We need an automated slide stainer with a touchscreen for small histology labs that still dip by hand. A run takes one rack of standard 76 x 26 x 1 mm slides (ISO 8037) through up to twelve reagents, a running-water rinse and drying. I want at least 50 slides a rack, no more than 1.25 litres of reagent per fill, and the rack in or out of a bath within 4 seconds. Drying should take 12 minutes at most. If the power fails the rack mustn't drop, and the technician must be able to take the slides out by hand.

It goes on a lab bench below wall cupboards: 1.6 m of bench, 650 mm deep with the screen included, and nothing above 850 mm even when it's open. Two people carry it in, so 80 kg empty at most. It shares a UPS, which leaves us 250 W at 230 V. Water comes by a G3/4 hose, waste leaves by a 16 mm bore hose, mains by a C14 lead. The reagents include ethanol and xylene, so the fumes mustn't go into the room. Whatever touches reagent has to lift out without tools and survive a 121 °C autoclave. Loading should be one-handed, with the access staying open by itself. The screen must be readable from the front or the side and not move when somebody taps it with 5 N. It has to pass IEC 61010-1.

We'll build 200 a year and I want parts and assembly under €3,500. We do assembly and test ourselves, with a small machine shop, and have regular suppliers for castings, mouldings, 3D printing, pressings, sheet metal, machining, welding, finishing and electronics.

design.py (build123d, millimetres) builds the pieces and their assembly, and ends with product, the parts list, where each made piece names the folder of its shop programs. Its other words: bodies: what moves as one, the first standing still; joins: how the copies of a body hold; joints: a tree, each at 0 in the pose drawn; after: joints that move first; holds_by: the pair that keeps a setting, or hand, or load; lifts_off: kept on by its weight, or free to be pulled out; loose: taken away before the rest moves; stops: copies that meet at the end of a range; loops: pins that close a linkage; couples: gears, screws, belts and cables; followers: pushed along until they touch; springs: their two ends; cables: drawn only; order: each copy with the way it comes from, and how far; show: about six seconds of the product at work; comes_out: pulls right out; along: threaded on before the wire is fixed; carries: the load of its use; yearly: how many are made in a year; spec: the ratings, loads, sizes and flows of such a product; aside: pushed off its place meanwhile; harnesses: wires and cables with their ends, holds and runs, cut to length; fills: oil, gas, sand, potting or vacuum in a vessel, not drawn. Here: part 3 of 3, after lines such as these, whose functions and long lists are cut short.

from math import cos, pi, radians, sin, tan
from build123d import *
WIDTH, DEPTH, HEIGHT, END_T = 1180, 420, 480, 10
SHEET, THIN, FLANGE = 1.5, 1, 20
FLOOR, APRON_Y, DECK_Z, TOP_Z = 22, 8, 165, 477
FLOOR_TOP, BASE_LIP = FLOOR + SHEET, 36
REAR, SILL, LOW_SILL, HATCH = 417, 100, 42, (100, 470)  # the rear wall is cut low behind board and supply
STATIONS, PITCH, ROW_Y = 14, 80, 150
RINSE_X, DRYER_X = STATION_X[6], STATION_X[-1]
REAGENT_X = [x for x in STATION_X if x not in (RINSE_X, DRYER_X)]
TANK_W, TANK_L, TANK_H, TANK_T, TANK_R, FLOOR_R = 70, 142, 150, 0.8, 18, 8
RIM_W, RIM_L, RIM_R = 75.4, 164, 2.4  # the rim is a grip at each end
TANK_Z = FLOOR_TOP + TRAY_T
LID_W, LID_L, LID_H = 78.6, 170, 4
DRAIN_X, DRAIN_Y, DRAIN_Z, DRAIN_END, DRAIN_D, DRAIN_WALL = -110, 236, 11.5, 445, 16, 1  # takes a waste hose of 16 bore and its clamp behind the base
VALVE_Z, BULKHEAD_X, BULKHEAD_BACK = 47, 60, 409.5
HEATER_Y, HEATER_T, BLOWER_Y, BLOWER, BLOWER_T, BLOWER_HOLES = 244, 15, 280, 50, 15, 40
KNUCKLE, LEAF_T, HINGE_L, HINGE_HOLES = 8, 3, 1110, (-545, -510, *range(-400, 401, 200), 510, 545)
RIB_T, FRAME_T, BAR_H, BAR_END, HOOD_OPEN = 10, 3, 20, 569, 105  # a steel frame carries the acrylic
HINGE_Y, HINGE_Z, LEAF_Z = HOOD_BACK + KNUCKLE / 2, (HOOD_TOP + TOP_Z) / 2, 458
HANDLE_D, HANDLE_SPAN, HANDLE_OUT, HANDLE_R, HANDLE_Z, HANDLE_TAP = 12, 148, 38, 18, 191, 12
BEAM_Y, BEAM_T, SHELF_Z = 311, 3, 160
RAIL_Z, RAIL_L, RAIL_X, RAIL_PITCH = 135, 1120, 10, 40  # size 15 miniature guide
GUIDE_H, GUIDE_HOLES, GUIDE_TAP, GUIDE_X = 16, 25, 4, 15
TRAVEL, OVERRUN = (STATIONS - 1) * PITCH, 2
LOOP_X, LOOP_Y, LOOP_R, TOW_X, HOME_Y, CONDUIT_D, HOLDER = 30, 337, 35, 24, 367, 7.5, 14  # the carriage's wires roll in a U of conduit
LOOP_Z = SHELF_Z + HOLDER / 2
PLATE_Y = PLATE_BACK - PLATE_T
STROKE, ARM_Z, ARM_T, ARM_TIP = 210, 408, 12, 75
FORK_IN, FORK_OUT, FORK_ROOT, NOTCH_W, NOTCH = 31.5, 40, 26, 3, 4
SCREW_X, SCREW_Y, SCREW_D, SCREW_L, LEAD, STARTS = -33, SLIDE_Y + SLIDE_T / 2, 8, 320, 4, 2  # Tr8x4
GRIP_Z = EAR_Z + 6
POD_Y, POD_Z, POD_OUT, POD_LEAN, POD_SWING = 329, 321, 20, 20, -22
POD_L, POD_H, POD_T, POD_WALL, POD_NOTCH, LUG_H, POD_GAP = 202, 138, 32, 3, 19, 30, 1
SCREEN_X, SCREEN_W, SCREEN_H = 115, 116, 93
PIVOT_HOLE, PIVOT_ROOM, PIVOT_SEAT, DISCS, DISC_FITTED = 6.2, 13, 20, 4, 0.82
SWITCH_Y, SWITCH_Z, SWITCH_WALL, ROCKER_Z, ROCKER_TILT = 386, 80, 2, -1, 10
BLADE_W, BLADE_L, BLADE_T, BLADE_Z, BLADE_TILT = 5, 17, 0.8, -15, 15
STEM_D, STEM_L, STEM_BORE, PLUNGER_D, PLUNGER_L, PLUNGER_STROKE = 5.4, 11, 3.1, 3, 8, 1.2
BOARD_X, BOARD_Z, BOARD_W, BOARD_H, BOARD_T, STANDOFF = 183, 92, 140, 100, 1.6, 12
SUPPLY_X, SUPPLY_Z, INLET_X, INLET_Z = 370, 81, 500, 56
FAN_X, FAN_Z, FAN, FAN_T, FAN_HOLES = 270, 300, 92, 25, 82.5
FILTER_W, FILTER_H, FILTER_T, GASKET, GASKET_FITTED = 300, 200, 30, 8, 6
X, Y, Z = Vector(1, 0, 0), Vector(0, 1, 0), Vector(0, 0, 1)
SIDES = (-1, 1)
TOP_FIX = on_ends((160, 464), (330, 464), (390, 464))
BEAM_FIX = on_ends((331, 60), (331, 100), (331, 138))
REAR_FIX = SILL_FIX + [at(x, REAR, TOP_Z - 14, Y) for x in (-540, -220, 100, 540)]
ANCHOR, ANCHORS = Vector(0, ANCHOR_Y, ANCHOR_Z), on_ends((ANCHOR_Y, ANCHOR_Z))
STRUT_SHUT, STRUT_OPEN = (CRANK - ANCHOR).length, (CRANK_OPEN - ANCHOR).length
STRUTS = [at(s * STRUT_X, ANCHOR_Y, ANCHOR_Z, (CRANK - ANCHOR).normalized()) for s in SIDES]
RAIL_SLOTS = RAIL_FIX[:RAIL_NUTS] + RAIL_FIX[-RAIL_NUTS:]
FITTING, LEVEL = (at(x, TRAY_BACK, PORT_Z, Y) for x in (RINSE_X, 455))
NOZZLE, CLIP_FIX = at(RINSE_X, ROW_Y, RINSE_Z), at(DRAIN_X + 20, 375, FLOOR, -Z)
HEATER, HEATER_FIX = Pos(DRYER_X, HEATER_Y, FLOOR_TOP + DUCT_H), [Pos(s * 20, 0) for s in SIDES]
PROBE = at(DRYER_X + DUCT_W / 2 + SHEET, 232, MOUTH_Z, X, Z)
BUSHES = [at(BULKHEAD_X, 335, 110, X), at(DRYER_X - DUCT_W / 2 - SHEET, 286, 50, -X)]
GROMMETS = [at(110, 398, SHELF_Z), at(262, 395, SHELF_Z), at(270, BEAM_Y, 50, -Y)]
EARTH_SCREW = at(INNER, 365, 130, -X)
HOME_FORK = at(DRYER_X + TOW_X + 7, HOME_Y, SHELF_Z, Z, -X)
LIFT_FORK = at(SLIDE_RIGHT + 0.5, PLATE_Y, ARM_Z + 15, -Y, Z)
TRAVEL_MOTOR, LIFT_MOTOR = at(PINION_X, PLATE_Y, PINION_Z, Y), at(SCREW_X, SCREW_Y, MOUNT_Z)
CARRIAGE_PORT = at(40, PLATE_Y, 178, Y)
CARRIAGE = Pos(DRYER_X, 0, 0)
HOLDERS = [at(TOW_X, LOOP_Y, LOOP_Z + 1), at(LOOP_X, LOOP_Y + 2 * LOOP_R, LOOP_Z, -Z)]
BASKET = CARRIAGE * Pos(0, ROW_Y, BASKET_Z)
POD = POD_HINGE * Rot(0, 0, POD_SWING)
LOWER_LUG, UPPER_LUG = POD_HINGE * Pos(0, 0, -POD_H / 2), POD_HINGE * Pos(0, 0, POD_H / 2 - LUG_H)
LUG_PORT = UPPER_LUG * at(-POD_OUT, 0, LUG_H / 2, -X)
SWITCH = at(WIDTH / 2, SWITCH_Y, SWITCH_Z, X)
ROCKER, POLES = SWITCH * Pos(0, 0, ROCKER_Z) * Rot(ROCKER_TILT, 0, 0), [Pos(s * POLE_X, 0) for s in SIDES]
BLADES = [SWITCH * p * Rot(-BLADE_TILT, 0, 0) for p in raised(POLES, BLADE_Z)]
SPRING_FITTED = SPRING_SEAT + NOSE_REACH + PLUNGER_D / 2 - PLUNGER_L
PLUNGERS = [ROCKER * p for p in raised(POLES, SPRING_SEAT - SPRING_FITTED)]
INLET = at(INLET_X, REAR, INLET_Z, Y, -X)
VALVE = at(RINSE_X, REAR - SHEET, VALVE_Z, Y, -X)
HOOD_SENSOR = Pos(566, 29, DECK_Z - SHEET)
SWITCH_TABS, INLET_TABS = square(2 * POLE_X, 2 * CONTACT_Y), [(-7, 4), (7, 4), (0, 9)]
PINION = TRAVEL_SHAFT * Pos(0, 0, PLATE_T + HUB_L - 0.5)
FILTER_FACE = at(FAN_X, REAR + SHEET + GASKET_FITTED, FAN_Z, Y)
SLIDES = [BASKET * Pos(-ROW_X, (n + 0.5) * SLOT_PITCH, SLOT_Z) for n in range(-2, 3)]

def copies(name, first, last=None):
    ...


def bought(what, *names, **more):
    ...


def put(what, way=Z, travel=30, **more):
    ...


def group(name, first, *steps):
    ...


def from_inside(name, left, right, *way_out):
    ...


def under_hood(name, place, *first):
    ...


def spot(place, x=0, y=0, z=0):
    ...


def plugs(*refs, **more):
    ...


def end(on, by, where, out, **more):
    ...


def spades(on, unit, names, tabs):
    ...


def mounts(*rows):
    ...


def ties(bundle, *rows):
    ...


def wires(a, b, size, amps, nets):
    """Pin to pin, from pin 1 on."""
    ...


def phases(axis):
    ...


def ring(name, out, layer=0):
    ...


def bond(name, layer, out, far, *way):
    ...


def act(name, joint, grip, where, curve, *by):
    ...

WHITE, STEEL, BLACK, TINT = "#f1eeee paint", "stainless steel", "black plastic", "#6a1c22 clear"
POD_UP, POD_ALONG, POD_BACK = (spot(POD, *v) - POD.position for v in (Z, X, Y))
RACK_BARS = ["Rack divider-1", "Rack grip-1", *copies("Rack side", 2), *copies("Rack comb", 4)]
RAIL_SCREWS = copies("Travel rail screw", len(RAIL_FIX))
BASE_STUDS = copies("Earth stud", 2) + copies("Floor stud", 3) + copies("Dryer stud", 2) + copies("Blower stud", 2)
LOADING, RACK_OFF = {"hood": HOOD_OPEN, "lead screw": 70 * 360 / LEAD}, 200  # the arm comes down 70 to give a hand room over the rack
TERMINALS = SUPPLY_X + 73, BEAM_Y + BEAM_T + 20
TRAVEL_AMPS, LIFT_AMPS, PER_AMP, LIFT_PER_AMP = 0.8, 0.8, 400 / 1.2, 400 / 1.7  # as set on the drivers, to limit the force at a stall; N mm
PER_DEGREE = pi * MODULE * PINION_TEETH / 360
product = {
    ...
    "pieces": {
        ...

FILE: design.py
        **bought("snap-in mains inlet IEC C14 with fuse 5 x 20, 250 V T3.15 A", "Mains inlet", finish=BLACK, grams=18),
        **bought("microscope slide 76 x 26 x 1", "Glass slide", finish="clear", material="glass", grams=5, prop=True),
    },
    "bodies": {
        "cabinet": [],
        "hood": ["Hood-1", "Hood rib-1", "Handle-1", "Hood leaf-1", "Hood magnet-1", *copies("Cheek", 2), *copies("Handle washer", 2), *copies("Handle screw", 2),
                 "Hood bar-1", *copies("Hood arm", 2), *copies("Crank screw", 2), *copies("Hood screw", len(HINGE_HOLES))],
        **{f"strut {n}": [f"Gas strut-{n}"] for n in (1, 2)}, **{f"rod {n}": [f"Strut rod-{n}"] for n in (1, 2)},
        "carriage": ["Carriage plate-1", "Travel block-1", "Motor mount-1", "Lift rail-1", "Screw guard-1", "Fork sensor-1", "Tow bracket-1", "Conduit holder-1", *mounts("column"),
                     *copies("Carriage washer", 4), *copies("Carriage screw", 4), "Motor-1", "Lift motor-1", *copies("Motor screw", 8), *copies("Column screw", 2), *copies("Stop pin", 2),
                     *copies("Lift rail screw", 4), *copies("Guard screw", 2), *copies("Sensor screw", 2), *copies("Bracket screw", 2), *copies("Holder screw", 2)],
        "pinion": ["Pinion-1", "Motor shaft-1", "Set screw-1"],
        "lead screw": ["Lead screw-1"],
        "arm": ["Lift slide-1", "Lift block-1", "Lead nut-1", "Arm-1", "Flag-1", *copies("Slide screw", 4), *copies("Flange screw", 2), *copies("Arm screw", 2), *copies("Flag screw", 2)],
        "rack": [*RACK_BARS, *copies("Rack end", 2), *copies("Glass slide", 2, len(SLIDES))],
        "glass slide": ["Glass slide-1"],
        "lid": ["Lid-12"],
        "tank": ["Tank-12"],
        "filter": ["Carbon filter-1", "Filter gasket-1"],
        "pod": ["Pod shell-1", "Pod back-1", "Touchscreen-1", "Pivot screw-1", "Pivot nut-1", *copies("Pod screw", 4), *copies("Foam pad", 4)],
        "rocker": ["Rocker-1", *copies("Plunger spring", 2)],
        **{f"plunger {n}": [f"Switch plunger-{n}"] for n in (1, 2)}, **{f"blade {n}": [f"Contact blade-{n}"] for n in (1, 2)},
    },
    "joins": [
        # Nuts, studs and standoffs in sheet are self-clinched: the sheet flows into their undercut
        *[[n, "Base-1", "press"] for n in copies("Clinch nut", 11) + BASE_STUDS],
        *[[n, "Top cover-1", "press"] for n in copies("Clinch nut", 12, 15)],
        *[[n, "Beam-1", "press"] for n in copies("Standoff", 4) + ["Earth stud-3"]],
        *[[n, "Beam-1", "snap"] for n in copies("Grommet", 3)], ["Small grommet-1", "Bulkhead-1", "snap"], ["Small grommet-2", "Dryer duct-1", "snap"],
        *[[n, "Rear cover-1", "press"] for n in copies("Fan stud", 4) + ["Earth stud-4"]],
        *[["Deck-1", n, "weld"] for n in copies("Apron pin", 4)],  # stud gun
        *[[n, "Spill tray-1", "weld"] for n in copies("Tray end", 2) + ["Drain stub-1"]], ["Drain pipe-1", "Drain stub-1", "weld"], ["Dryer collar-1", "Deck-1", "weld"],  # TIG, tight
        ["Filter holder-1", "Rear cover-1", "weld"], ["Heat shield-1", "Tray end-2", "weld"], ["Fence-1", "Beam-1", "weld"], ["Bulkhead-1", "Beam-1", "weld"],  # spot welds
        *[[a, b, "weld"] for a in RACK_BARS for b in copies("Rack end", 2)], *[[n, "Hood bar-1", "weld"] for n in copies("Hood arm", 2)],  # TIG
        *[[n, "Hood-1", "glue"] for n in ("Cheek-1", "Cheek-2", "Hood rib-1")], *[["Hood rib-1", n, "glue"] for n in copies("Cheek", 2)],  # acrylic cement
        ["Hood magnet-1", "Cheek-2", "glue"], *[[n, "Pod back-1", "glue"] for n in copies("Foam pad", 4)],
        *[[n, "Deck-1", "glue"] for n in ("Hood buffer-1", "Hood buffer-2", "Hood sensor-1")],  # on spots masked from the PTFE
        ["Travel buffer-1", "Left plate-1", "glue"], ["Travel buffer-2", "Right plate-1", "glue"],
        *[[n, "Base-1", "glue"] for n in ("Spill tray-1", "Bulkhead-1")],  # beds of sealant
        ["Bulkhead strip-1", "Bulkhead-1", "glue"], ["Filter gasket-1", "Carbon filter-1", "glue"], ["Pipe clip-1", "Drain pipe-1", "clamp"],
        *[[n, "Spill tray-1", "rests"] for n in copies("Tank", 11)], ["Rinse tank-1", "Manifold-1", "rests"], ["Dryer tank-1", "Base-1", "rests"],
        *[[a, b, "rests"] for a, b in zip(copies("Lid", 11), copies("Tank", 11))],
        *[[a, b, "rests"] for a in copies("Glass slide", 2, len(SLIDES)) for b in copies("Rack comb", 2)],
        ["Nozzle-1", "Manifold-1", "press"], ["Pivot sleeve-1", "Upper lug-1", "press"], *[[n, "Carriage plate-1", "press"] for n in copies("Stop pin", 2)],
        ["Mains switch-1", "Right plate-1", "snap"], ["Mains inlet-1", "Base-1", "snap"],
        *[[n, on, "glue"] for on, *rows in (("Right plate-1", "dryer", "riser"), ("Base-1", "floor", "feed"), ("Beam-1", "shelf", "web"), ("Carriage plate-1", "column"), ("Rear cover-1", "cover")) for n in mounts(*rows)],
    ],
    "joints": [
        # The struts let the hood lie shut, lift it from about 25 degrees on, and stop it open
        {"name": "hood", "type": "hinge", "on": "cabinet", "moves": "hood", "at": [0, HINGE_Y, HINGE_Z], "axis": -X, "range": [0, HOOD_OPEN], "holds_by": ["Gas strut-1", "Strut rod-1"]},
        *[{"name": f"strut {n}", "type": "hinge", "on": "cabinet", "moves": f"strut {n}", "at": p.position, "axis": X} for n, p in enumerate(STRUTS, 1)],
        *[{"name": f"rod {n}", "type": "slide", "on": f"strut {n}", "moves": f"rod {n}", "at": spot(p, z=95), "axis": p.z_axis.direction, "range": [0, STRUT_OPEN - STRUT_SHUT]}
          for n, p in enumerate(STRUTS, 1)],
        # The controller travels only with the arm up, and dips only at a station; its lid is taken off by hand beforehand
        {"name": "travel", "type": "slide", "on": "cabinet", "moves": "carriage", "at": [DRYER_X + GUIDE_X, BEAM_Y - 7, RAIL_Z], "axis": -X, "range": [-OVERRUN, TRAVEL + OVERRUN]},
        {"name": "pinion", "type": "hinge", "on": "carriage", "moves": "pinion", "at": PINION.position, "axis": -Y, "range": [-OVERRUN / PER_DEGREE, (TRAVEL + OVERRUN) / PER_DEGREE]},
        {"name": "lift", "type": "slide", "on": "carriage", "moves": "arm", "at": [DRYER_X, PLATE_Y - 7, ARM_Z], "axis": -Z, "range": [-OVERRUN, STROKE + OVERRUN]},
        {"name": "lead screw", "type": "hinge", "on": "carriage", "moves": "lead screw", "at": spot(CARRIAGE * LIFT_MOTOR), "axis": Z, "range": [-OVERRUN * 360 / LEAD, (STROKE + OVERRUN) * 360 / LEAD]},
        {"name": "pod", "type": "hinge", "on": "cabinet", "moves": "pod", "at": POD.position, "axis": POD_UP, "range": [-91 - POD_SWING, 92 - POD_SWING], "holds_by": ["Friction washer-1", "Pod shell-1"]},
        # Each sprung plunger rides over its blade's fulcrum, tips the blade, and drives the rocker on to its stop
        {"name": "rocker", "type": "hinge", "on": "cabinet", "moves": "rocker", "at": ROCKER.position, "axis": -Y, "range": [0, 2 * ROCKER_TILT], "holds_by": ["Switch plunger-1", "Contact blade-1"]},
        *[{"name": f"plunger {n}", "type": "slide", "on": "rocker", "moves": f"plunger {n}", "at": p.position, "axis": p.z_axis.direction, "range": [0, PLUNGER_STROKE]} for n, p in enumerate(PLUNGERS, 1)],
        *[{"name": f"blade {n}", "type": "hinge", "on": "cabinet", "moves": f"blade {n}", "at": p.position, "axis": Y, "range": [0, 2 * BLADE_TILT]} for n, p in enumerate(BLADES, 1)],
        {"name": "rack", "type": "slide", "on": "arm", "moves": "rack", "at": [DRYER_X, ROW_Y, ARM_Z], "axis": Z.rotate(Axis.X, 45), "range": [0, RACK_OFF], "comes_out": True, "lifts_off": True, "after": LOADING},
        {"name": "glass slide", "type": "slide", "on": "rack", "moves": "glass slide", "at": SLIDES[0].position, "axis": Z, "range": [0, 50], "loose": True, "after": {**LOADING, "rack": RACK_OFF}},
        {"name": "lid", "type": "slide", "on": "tank", "moves": "lid", "at": [REAGENT_X[-1], ROW_Y, TANK_Z + TANK_H], "axis": Z.rotate(Axis.X, 28), "range": [0, 80], "loose": True, "after": {"hood": HOOD_OPEN}},
        {"name": "tank", "type": "slide", "on": "cabinet", "moves": "tank", "at": [REAGENT_X[-1], ROW_Y, DECK_Z], "axis": Z, "range": [0, TANK_H], "comes_out": True, "holds_by": "hand", "after": {"hood": HOOD_OPEN, "lid": 80}},
        {"name": "filter", "type": "slide", "on": "cabinet", "moves": "filter", "at": spot(FILTER_FACE, z=FILTER_T / 2), "axis": Z, "range": [0, FILTER_H], "loose": True},
    ],
    "stops": [
        {"joint": "hood", "at": 0, "between": ["Cheek-1", "Hood buffer-1"]}, {"joint": "hood", "at": HOOD_OPEN, "between": ["Strut rod-1", "Gas strut-1"]},
        {"joint": "travel", "at": -OVERRUN, "between": ["Carriage plate-1", "Travel buffer-2"]}, {"joint": "travel", "at": TRAVEL + OVERRUN, "between": ["Carriage plate-1", "Travel buffer-1"]},
        {"joint": "lift", "at": -OVERRUN, "between": ["Lift slide-1", "Stop pin-2"]}, {"joint": "lift", "at": STROKE + OVERRUN, "between": ["Lift slide-1", "Stop pin-1"]},
        *[{"joint": "rocker", "at": a, "between": ["Rocker-1", "Mains switch-1"]} for a in (0, 2 * ROCKER_TILT)],
        *[{"joint": f"blade {n}", "at": a, "between": [f"Contact blade-{n}", "Mains switch-1"]} for n in (1, 2) for a in (0, 2 * BLADE_TILT)],
    ],
    "loops": [{"between": [f"rod {n}", "hood"], "at": spot(p, z=STRUT_SHUT), "axis": X} for n, p in enumerate(STRUTS, 1)],
    "couples": [
        {"follows": "travel", "drive": "pinion", "ratio": PER_DEGREE, "between": ["Gear rack-1", "Pinion-1"]},
        {"follows": "lift", "drive": "lead screw", "ratio": LEAD / 360, "starts": STARTS, "between": ["Lead nut-1", "Lead screw-1"]},
    ],
    "followers": [
        *[{"joint": f"plunger {n}", "between": [f"Switch plunger-{n}", f"Contact blade-{n}"], "toward": -1} for n in (1, 2)],
        *[{"joint": f"blade {n}", "between": [f"Contact blade-{n}", f"Switch plunger-{n}"], "toward": 1} for n in (1, 2)],
    ],
    "springs": [{"copy": f"Plunger spring-{n}", "from": [f"plunger {n}", p.position], "to": ["rocker", spot(p, z=SPRING_FITTED)]} for n, p in enumerate(PLUNGERS, 1)],
    "order": [
        {"put": ["Base-1"]},
        put(copies("Clinch nut", 5)), put(copies("Clinch nut", 6, 11), -Y), put(BASE_STUDS, -Z, 26), put(copies("Earth nut", 2)),
        put("Water valve-1", -Y), put(copies("Valve screw", 2), Y),
        group("tray", "Spill tray-1",
              put(copies("Tray end", 2)), put("Heat shield-1", X), put("Drain stub-1", -Z), put("Drain pipe-1", Y),
              group("inlet", "Manifold-1", put("Nozzle-1"), put("O-ring-1", Y)), put("@inlet", path=[-10 * Y, 40 * Z]), put("Hose fitting-1", Y),
              put("Level sensor-1", Y), put("Sensor nut-1", -Y)),
        put("@tray", turn={"at": [DRAIN_X, REAR, DRAIN_Z], "axis": -X, "angle": 7}, path=[-42 * Y, 80 * Z]), put("Pipe clip-1", Y, 90), put("Clip screw-1", -Z, 12),
        put("Left plate-1", -X), put(copies("Base screw", 1, 3), X), put("Right plate-1", X), put(copies("Base screw", 4, 6), -X),
        group("screen pod", "Pod shell-1",
              put("Pivot nut-1", path=[POD_ALONG * 32, POD_BACK * 40]), put("Touchscreen-1", POD_BACK, 40),
              group("sleeved lug", "Upper lug-1", put("Pivot sleeve-1", -POD_UP)), put("@sleeved lug", POD_UP, 50),
              put("Friction washer-1", -POD_UP, 40), put("Lower lug-1", -POD_UP, 40), *[put(n, -POD_UP) for n in copies("Disc spring", DISCS)], put("Pivot screw-1", -POD_UP, 60)),
        put("@screen pod", X), put(copies("Lug screw", 4), -X),

        group("carriage", "Carriage plate-1",
              group("travel motor", ["Motor-1", "Motor shaft-1"], put("Pinion-1", Y), put("Set screw-1", spot(PINION, 1) - PINION.position)),
              put("@travel motor", -Y, 40), put(copies("Motor screw", 1, 4), Y),
              put(["Lift rail-1", "Lift block-1"], -Y), {**put(copies("Lift rail screw", 4), -Y), "aside": {"Lift block-1": [0, 0, -25]}},
              group("arm", "Lift slide-1",
                    put("Lead nut-1"), put(copies("Flange screw", 2)), put("Arm-1", -Y), put(copies("Arm screw", 2), Y, 40),
                    put("Flag-1", X), put(copies("Flag screw", 2), X)),
              put("Fork sensor-1", -Y), put(copies("Sensor screw", 1, 2), -Y), put("@arm", -Y), put(copies("Slide screw", 4), -Y, 240),
              put(copies("Stop pin", 2), Y, 40),
              group("lift motor", ["Lift motor-1", "Lead screw-1"], put("Motor mount-1", Z, SCREW_L + 5), put(copies("Motor screw", 5, 8))),
              put("@lift motor", -Z, SCREW_L + 60), put(copies("Column screw", 2), Y),
              put("Screw guard-1", -X), put(copies("Guard screw", 2), -X), put(mounts("column"), -Y)),
        group("drive", "Beam-1",
              put("Fence-1"), put("Bulkhead-1", Y, 110), put("Bulkhead strip-1", Y), put("Small grommet-1", X),
              put(copies("Standoff", 4) + ["Earth stud-3"], -Y), put("Earth nut-3", Y), put(copies("Grommet", 2)), put("Grommet-3", -Y),
              put(["Travel rail-1", "Travel block-1"], -Y), put(RAIL_SCREWS[:-2], -Y), {**put(RAIL_SCREWS[-2:], -Y), "aside": {"Travel block-1": [-80, 0, 0]}},
              *[put(copies(f"Rail {kind}", len(RAIL_SLOTS)), Y) for kind in ("washer", "nut")],
              put("Gear rack-1", -Y), put(copies("Gear rack screw", 5), Y),
              put("Power supply-1", Y, 120), put(copies("Supply screw", 4), -Y), put("Control board-1", Y, 120), put(copies("Board screw", 4), Y),
              put("Conduit holder-2"), put(copies("Shelf screw", 2), -Z),
              put(mounts("shelf")), put(mounts("web"), Y),
              put("@carriage", -Y, 90), put(copies("Carriage washer", 4), -Y), put(copies("Carriage screw", 4), -Y),
              put("Fork sensor-2"), put(copies("Sensor screw", 3, 4)),
              put("Conduit holder-1"), put("Tow bracket-1"), put(copies("Bracket screw", 2), Y), put(copies("Holder screw", 2))),
        put(mounts("floor", "feed")), put("Blower-1"), put(copies("Dryer nut", 2)),
        group("dryer", "Dryer duct-1",
              put("Small grommet-2", -X), put("Temperature probe-1", X, 40), put("Probe nut-1", path=[-32 * X, -30 * Z]), put("Air heater-1", -Z, 45), put(copies("Heater screw", 2))),
        put("@dryer", Z, 45), put(copies("Dryer nut", 3, 4)),
        put("@drive", Z, 480),
        *[put(f"Beam {kind}-{n}", path=[spot(p, z=15) - p.position, Vector(0, 30, 125 - p.position.Z), 80 * Y]) for kind in ("washer", "screw") for n, p in enumerate(BEAM_FIX, 1)],
        *[put(copies(f"Floor {kind}", 3), path=[12 * Z, Vector(0, 30, 85), 80 * Y]) for kind in ("washer", "nut")],
        put("Travel buffer-1", X), put("Travel buffer-2", -Y, 80),
        put(mounts("dryer", "riser"), -X, 10),
        put(["Mains switch-1", "Rocker-1", *copies("Switch plunger", 2), *copies("Plunger spring", 2), *copies("Contact blade", 2)], X, 40), put("Mains inlet-1", Y, 40),
        put(copies("Earth lock nut", 2), path=[100 * Z, 90 * Y]), put("Earth lock nut-3", Y, 120), put("Earth washer-1", Y, 70), put("Earth screw-1", path=[-15 * X, 70 * Y]),
        group("deck", "Deck-1", put("Dryer collar-1"), put(copies("Apron pin", 4), -Z)), put("@deck", -Y, 260), *from_inside("Deck screw", [1, 2], [3, 4], -30 * Z, -240 * Y),
        put(copies("Hood buffer", 2)), put("Hood sensor-1", -Z),
        put("Back wall-1", Z, 300), put(copies("Wall screw", 1, 3), X), put(copies("Wall screw", 4, 6), -X), put("Anchor spacer-1", X), put("Anchor spacer-2", -X),
        group("padded back", "Pod back-1", put(copies("Foam pad", 4), -POD_BACK)), put("@padded back", POD_BACK), put(copies("Pod screw", 4), POD_BACK, 15),
        put("Apron-1", path=[-14 * Z, -60 * Y]), *[put(copies(f"Apron {kind}", 4), path=[-10 * Z, -60 * Y]) for kind in ("washer", "screw")],
        put([*copies("Tank", 12), "Rinse tank-1", "Dryer tank-1"], path=[160 * Z, -260 * Y]), put(copies("Lid", 12)),
        group("slide rack", "Rack end-1", put(RACK_BARS, Y), put("Rack end-2", Y), put(copies("Glass slide", len(SLIDES)), path=[48 * Z, -40 * X])),
        put("@slide rack", path=[2 * NOTCH * Z, -240 * Y]),
        group("hood", "Hood-1",
              put("Cheek-1", -X), put("Cheek-2", X), put("Hood rib-1", Y), put("Hood magnet-1", -X),
              put("Handle-1", -Y), put(copies("Handle washer", 2), Y), put(copies("Handle screw", 2), Y),
              group("hood frame", "Hood bar-1", put("Hood arm-1", -X), put("Hood arm-2", X)), put("@hood frame", path=[-40 * Z, 140 * Y]),
              group("top", "Top cover-1", put(copies("Clinch nut", 12, 15), -Y), put(["Fixed leaf-1", "Hood leaf-1"], -Y), put(copies("Leaf screw", len(HINGE_HOLES)), Y)),
              put("@top", Z, 40), put(copies("Hood screw", len(HINGE_HOLES)), -Y),
              *[put([f"Gas strut-{n}", f"Strut rod-{n}"], -Z, 40) for n in (1, 2)], put("Crank screw-1", X), put("Crank screw-2", -X)),
        put("@hood", Z, 320), *from_inside("Top screw", [2, 3], [5, 6], -30 * Z, 120 * Y),
        *[step for n, s in enumerate(SIDES) for step in (
            under_hood(f"Top screw-{3 * n + 1}", TOP_FIX[3 * n]), under_hood(f"Anchor screw-{n + 1}", ANCHORS[n]))],
        group("rear cover", "Rear cover-1", put(copies("Fan stud", 4) + ["Earth stud-4"], Y, 40), put("Filter holder-1", Y),
              put(["Fan-1", "Earth nut-4", *mounts("cover")], -Y, 40), put(copies("Fan nut", 4) + ["Earth lock nut-4"], -Y)),
        put("@rear cover", Y, 50), put(copies("Rear screw", len(REAR_FIX)), Y),
        group("filter", "Carbon filter-1", put("Filter gasket-1", -Y)), put("@filter", Z, FILTER_H),
    ],
    "harnesses": [
        {"name": "Mains", "after": "Mains inlet-1",
         "ends": {"inlet": spades("Mains inlet-1", INLET, ("L", "N", "PE"), INLET_TABS), "switch": spades("Mains switch-1", SWITCH, "1234", SWITCH_TABS),
                  "supply": end("Power supply-1", "fork", [*TERMINALS, SUPPLY_Z - 19], X, row=Z, pitch=9.5), "stud": ring("inlet", X), "star": ring("star", X)},
         "holds": {"fork": {"at": [515, 345, 60], "along": X}},
         "runs": [["inlet", 45, "fork"], ["switch", 65, "fork"], ["supply", 65, "fork"], ["stud", 55, "fork"], ["star", 90, "fork"]],
         "wires": [["L", "inlet.L", "switch.1", "0.75 mm2 brown", 1], ["N", "inlet.N", "switch.3", "0.75 mm2 blue", 1],
                   ["L1", "switch.2", "supply.1", "0.75 mm2 brown", 1], ["N1", "switch.4", "supply.2", "0.75 mm2 blue", 1],
                   ["PE", "inlet.PE", "stud.1", "0.75 mm2 green-yellow"], ["PE", "star.1", "supply.3", "0.75 mm2 green-yellow"]]},
        bond("Beam earth", 1, -Y, ring("beam", -Z), 130),
        bond("Plate earth", 2, X.rotate(Axis.Z, 45), end("Earth screw-1", "ring M4", EARTH_SCREW.position, Y, row=-X), 215, [470, 405, 90], [555, 398, 128]),
        bond("Cover earth", 3, -X, ring("cover", -X), 260, [410, 385, 110]),
        {"name": "24 V", "after": "Mains inlet-1",
         "ends": {**plugs("J1"), "supply": end("Power supply-1", "fork", [*TERMINALS, SUPPLY_Z + 19], X, row=Z, pitch=9.5)},
         "runs": [["J1", 280, [280, 362, 100], [455, 362, 100], "supply"]],
         "wires": wires("J1", "supply", "AWG18", 6, {"VIN": "red", "GND": "black"})},
        {"name": "Carriage", "after": "Holder screw-1",
         "ends": {**plugs("J2", "J3", "J4", fitted_in_place=True), "sensor": end("Fork sensor-1", "lead", spot(CARRIAGE * LIFT_FORK, -20, 0, 2), -Z),
                  "travel": end("Motor-1", "lead", spot(CARRIAGE * TRAVEL_MOTOR, 0, -21.2, -35), Z), "lift": end("Lift motor-1", "lead", spot(CARRIAGE * LIFT_MOTOR, 21.2, 0, -35), X)},
         "holds": {"board": {"at": [BOARD_X - 50, 370, 132], "along": -X}, "port": {"at": spot(CARRIAGE * CARRIAGE_PORT, z=-4), "along": -Y, "body": "carriage"},
                   "fixed": {"by": "Conduit holder-2", "at": spot(HOLDERS[1]), "along": -X}, "towed": {"by": "Conduit holder-1", "at": spot(CARRIAGE * HOLDERS[0]), "along": -X},
                   **ties(3.4, "column")},
         "runs": [["J2", 45, "board"], ["J3", 60, "board"], ["J4", 40, "board"], ["board", 140, spot(GROMMETS[0], z=-6), spot(GROMMETS[0], z=4), "fixed"],
                  {"via": ["fixed", 685, *[[x, LOOP_Y + n * LOOP_R, LOOP_Z] for x, n in ((0, 2), (-40, 1), (0, 0))], "towed"], "cover": "conduit 5"},
                  ["towed", 68, spot(CARRIAGE * CARRIAGE_PORT, 4, 0, 40), "port"],
                  ["port", 45, "column 2", 116, "column 3", 75, spot(CARRIAGE * LIFT_FORK, -55, -10, 3), "sensor"], ["port", 50, "column 1", 50, "travel"], ["column 1", 100, [DRYER_X, 268, 122], "lift"]],
         "wires": [*wires("J2", "travel", "AWG26 flex", TRAVEL_AMPS, phases("X")), *wires("J3", "lift", "AWG26 flex", LIFT_AMPS, phases("Z")),
                   *wires("J4", "sensor", "AWG28 flex", 0.02, {"+5V": "orange", "TOP": "white", "GND": "grey"})]},
        {"name": "Screen", "after": "Mains inlet-1",
         "ends": {**plugs("J5", "J6", fitted_in_place=True), "sensor": end("Fork sensor-2", "lead", spot(HOME_FORK, -12, -7, 2), Y),
                  "screen": end("Touchscreen-1", "JST PH 4", spot(POD, SCREEN_X - 30, 0.5, 12), -POD_ALONG, row=POD_UP, fitted_in_place=True)},
         "holds": {"board": {"at": [BOARD_X + 60, 372, 136], "along": X}, **ties(3.2, "shelf", "riser")},
         "runs": [["J5", 60, "board"], ["J6", 50, "board"], ["board", 120, spot(GROMMETS[1], 2, z=-6), spot(GROMMETS[1], 2, z=4), "shelf 1", 95, "shelf 2", 95, "shelf 3"],
                  ["shelf 3", 70, "sensor"],
                  ["shelf 3", 120, "riser 1", 90, "riser 2", 220, spot(LUG_PORT, z=END_T + 3), spot(LUG_PORT, z=-14), spot(UPPER_LUG, z=8), spot(POD, z=24), spot(POD, 20, 2, 12), "screen"]],
         "wires": [*wires("J5", "sensor", "AWG26 flex", 0.02, {"+5V": "orange", "HOME": "white", "GND": "grey"}),
                   *wires("J6", "screen", "AWG26 flex", 0.5, {"+5V": "red", "TXD": "yellow", "RXD": "green", "GND": "black"})]},
        {"name": "Dryer", "after": "Mains inlet-1",
         "ends": {**plugs("J7", fitted_in_place=True), "heater": end("Air heater-1", "lead", spot(HEATER, 8, HEATER_T / 2, -4), Y),
                  "blower": end("Blower-1", "lead", [DRYER_X + BLOWER / 2 - 1, BLOWER_Y, FLOOR_TOP + BLOWER_T], Z)},
         "holds": {"duct": {"at": spot(BUSHES[1], z=-14), "along": X}, **ties(4.2, "feed")},
         "runs": [{"via": ["J7", 205, spot(GROMMETS[2], 2.5, z=-20), spot(GROMMETS[2], 2.5, z=6), "feed"], "cover": "ties"},
                  ["feed", 142, spot(BUSHES[1], z=12), "duct", 54, "heater"], ["duct", 52, "blower"]],
         "wires": [["+24V", "J7.1", "heater.1", "AWG20 silicone red", 4.2], ["HEAT", "J7.3", "heater.2", "AWG20 silicone white", 4.2],
                   ["AUX", "J7.2", "blower.1", "AWG22 red", 0.1], ["FAN", "J7.4", "blower.2", "AWG22 black", 0.1]]},
        {"name": "Sensors", "after": "Mains inlet-1",
         "ends": {**plugs("J8", "J9", fitted_in_place=True), "probe": end("Temperature probe-1", "lead", spot(PROBE, z=4), X),
                  "level": end("Level sensor-1", "lead", spot(LEVEL, z=14), Y), "reed": end("Hood sensor-1", "lead", spot(HOOD_SENSOR, z=-6), -Z)},
         "holds": {"board": {"at": [BOARD_X + 70, 358, 42], "along": X}, **ties(3.6, "floor"), **ties(2.2, "dryer"),
                   "roof": {"by": "tape", "on": "Dryer duct-1", "at": spot(HEATER, 0, 20, SHEET + 1.5), "along": X}},
         "runs": [["J8", 40, "board"], ["J9", 55, "board"],
                  ["board", 140, spot(GROMMETS[2], -2.5, z=-15), spot(GROMMETS[2], -2.5, z=12), "floor 1", 75, "floor 2", 65, "level"],
                  ["floor 2", 135, spot(HEATER, -40, 22, 3), "roof", 80, spot(PROBE, 14, -25, 12), "probe"], ["roof", 100, "dryer 1", 115, "dryer 2", 115, "reed"]],
         "wires": [*wires("J8", "level", "AWG26", 0.02, {"+5V": "orange", "DRY": "green", "GND": "blue"}),
                   ["TEMP", "J8.4", "probe.1", "AWG26 PTFE yellow", 0.01], ["GND", "J8.5", "probe.2", "AWG26 PTFE black", 0.01],
                   *wires("J9", "reed", "AWG26", 0.01, {"HOOD": "violet", "+5V": "orange"})]},
        {"name": "Valve", "after": "Mains inlet-1",
         "ends": {**plugs("J10", fitted_in_place=True), "coil": end("Water valve-1", "spade 4.8", spot(VALVE, 0, 34, -36), -Y, row=X, pitch=12)},
         "holds": ties(2.8, "web"), "runs": [["J10", 145, spot(BUSHES[0], z=12), spot(BUSHES[0], z=-10), "web", 105, "coil"]], "wires": wires("J10", "coil", "AWG22", 0.2, {"AUX": "red", "VALVE": "blue"})},
        {"name": "Fan", "after": "Anchor screw-2",  # long enough to stand the rear cover aside
         "ends": {**plugs("J11"), "fan": end("Fan-1", "lead", [FAN_X, REAR - 18, FAN_Z - FAN / 2], -Z)}, "holds": ties(2.4, "cover"),
         "runs": [["J11", 340, spot(GROMMETS[1], -3, z=-8), spot(GROMMETS[1], -3, z=8), [FAN_X - 100, 400, 290], "cover", 170, "fan"]],
         "wires": wires("J11", "fan", "AWG24", 0.13, {"AUX": "red", "FAN": "black"})},
        {"name": "Feed hose", "after": "Mains inlet-1", "runs": [["tray", 99, [RINSE_X, BEAM_Y, VALVE_Z - 3], "valve"]], "cables": [{"kind": "PU hose", "d": 10, "from": "tray", "to": "valve"}],
         "ends": {"tray": end("Hose fitting-1", "fitting", spot(FITTING, z=20), Y), "valve": end("Water valve-1", "fitting", spot(VALVE, z=-46), -Y)}},
    ],
    "show": [
        {"move": {**LOADING, "rocker": 20, "pod": 15}, "seconds": 1},
        {"move": {"rack": RACK_OFF}, "seconds": 0.5},
        {"move": {"rack": 0}, "seconds": 0.5},
        {"move": {"hood": 0, "lead screw": 0}, "seconds": 0.8},
        {"move": {"pinion": (DRYER_X - RINSE_X) / PER_DEGREE}, "seconds": 1},
        {"move": {"lead screw": STROKE * 360 / LEAD}, "seconds": 0.8},
        {"move": {"lead screw": 0}, "seconds": 0.8},
        {"move": {"pinion": 0}, "seconds": 1},
    ],
    "carries": [{"on": copies("Rack end", 2), "newtons": 30}],
    "fills": [{"in": n, "of": "water", "litres": 1.1} for n in copies("Tank", 12)],
    "spec": {
        "size": [None, None, HEIGHT], "grams": 70000, "volts": 230, "watts": 150, "range_c": [10, 121], "hot": {"Air heater-1": 120},  # the mass is with empty tanks
        "mates": [["Glass slide-1", "slide"], ["Rack comb-1", "slide slot"], ["Motor mount-1", "NEMA 17"], ["Manifold-1", "G1/4"]],
        # Only the loose tanks, lids and rack go into the autoclave, and the rinse station meets solvent only as carry-over
        "wetted": ["Tank-1", "Rinse tank-1", "Manifold-1", "Nozzle-1", "O-ring-1", "Lid-1", "Rack end-1", "Rack side-1", "Rack divider-1", "Rack comb-1"], "meets": ["water", "ethanol", "xylene", "autoclave"],
        "work": [{"drive": "pinion", "by": "motor", "out": "travel", "travel": TRAVEL, "newtons": 15, "rated": TRAVEL_AMPS * PER_AMP},
                 {"drive": "lead screw", "by": "motor", "out": "lift", "travel": STROKE, "newtons": 30, "rated": LIFT_AMPS * LIFT_PER_AMP}],
        "loads": [{"on": "Touchscreen-1", "newtons": 5, "way": POD_BACK}],
        "flows": [{"of": "water", "in": spot(VALVE, z=14), "out": spot(NOZZLE, z=6), "bore": 6},
                  {"of": "water", "in": [DRAIN_X, DRAIN_Y, FLOOR], "out": [DRAIN_X, DRAIN_END - 2, DRAIN_Z], "bore": 13},
                  {"of": "air", "in": [DRYER_X + 13.5, BLOWER_Y + 8, FLOOR + 1], "out": [DRYER_X, ROW_Y, DECK_Z], "bore": 20}],
        "acts": [
            act("key press", "rocker", "Rocker-1", spot(SWITCH, 0, 8, 6), [[0, 5], [7, 4.3], [11.5, 0], [13, -1.4], [2 * ROCKER_TILT, -2.1]],
                *copies("Plunger spring", 2), *zip(copies("Switch plunger", 2), copies("Contact blade", 2))),
            act("aim the screen", "pod", "Pod shell-1", spot(POD, POD_L - 10), [[0, 7.5], [60, 7.5]], ["Friction washer-1", "Pod shell-1"], "Disc spring-1"),
            act("door", "hood", "Handle-1", [0, -HANDLE_OUT, HANDLE_Z], [[0, 3.5], [25, 0], [45, -1], [75, -1.5], [HOOD_OPEN, -3]], *copies("Gas strut", 2)),
            act("shut the hood", "hood", "Handle-1", [0, -HANDLE_OUT, HANDLE_Z], [[HOOD_OPEN, 6], [75, 5.5], [45, 5.5], [20, 3], [0, -1.5]], *copies("Gas strut", 2)),
            act("plate lid", "lid", "Lid-12", [REAGENT_X[-1], ROW_Y - (LID_L - TANK_T) / 2, TANK_Z + TANK_H + TANK_T - LID_H], [[0, 1], [80, 1]]),
            act("lift a tank out", "tank", "Tank-12", [REAGENT_X[-1], ROW_Y - RIM_L / 2 + 4, TANK_Z + TANK_H - TANK_T], [[0, 15], [TANK_H, 15]]),
            act("lift the rack off", "rack", "Rack grip-1", spot(BASKET, z=GRIP_Z), [[0, 4], [RACK_OFF, 4]]),
            act("thin pick", "glass slide", "Glass slide-1", spot(SLIDES[0], z=70), [[0, 0.05], [50, 0.05]]),
            act("change the filter", "filter", "Carbon filter-1", spot(FILTER_FACE, 0, 6 - FILTER_H / 2, FILTER_T / 2), [[0, 35], [FILTER_H - 15, 10], [FILTER_H, 10]], ["Filter gasket-1", "Rear cover-1"]),
        ],
    },
}
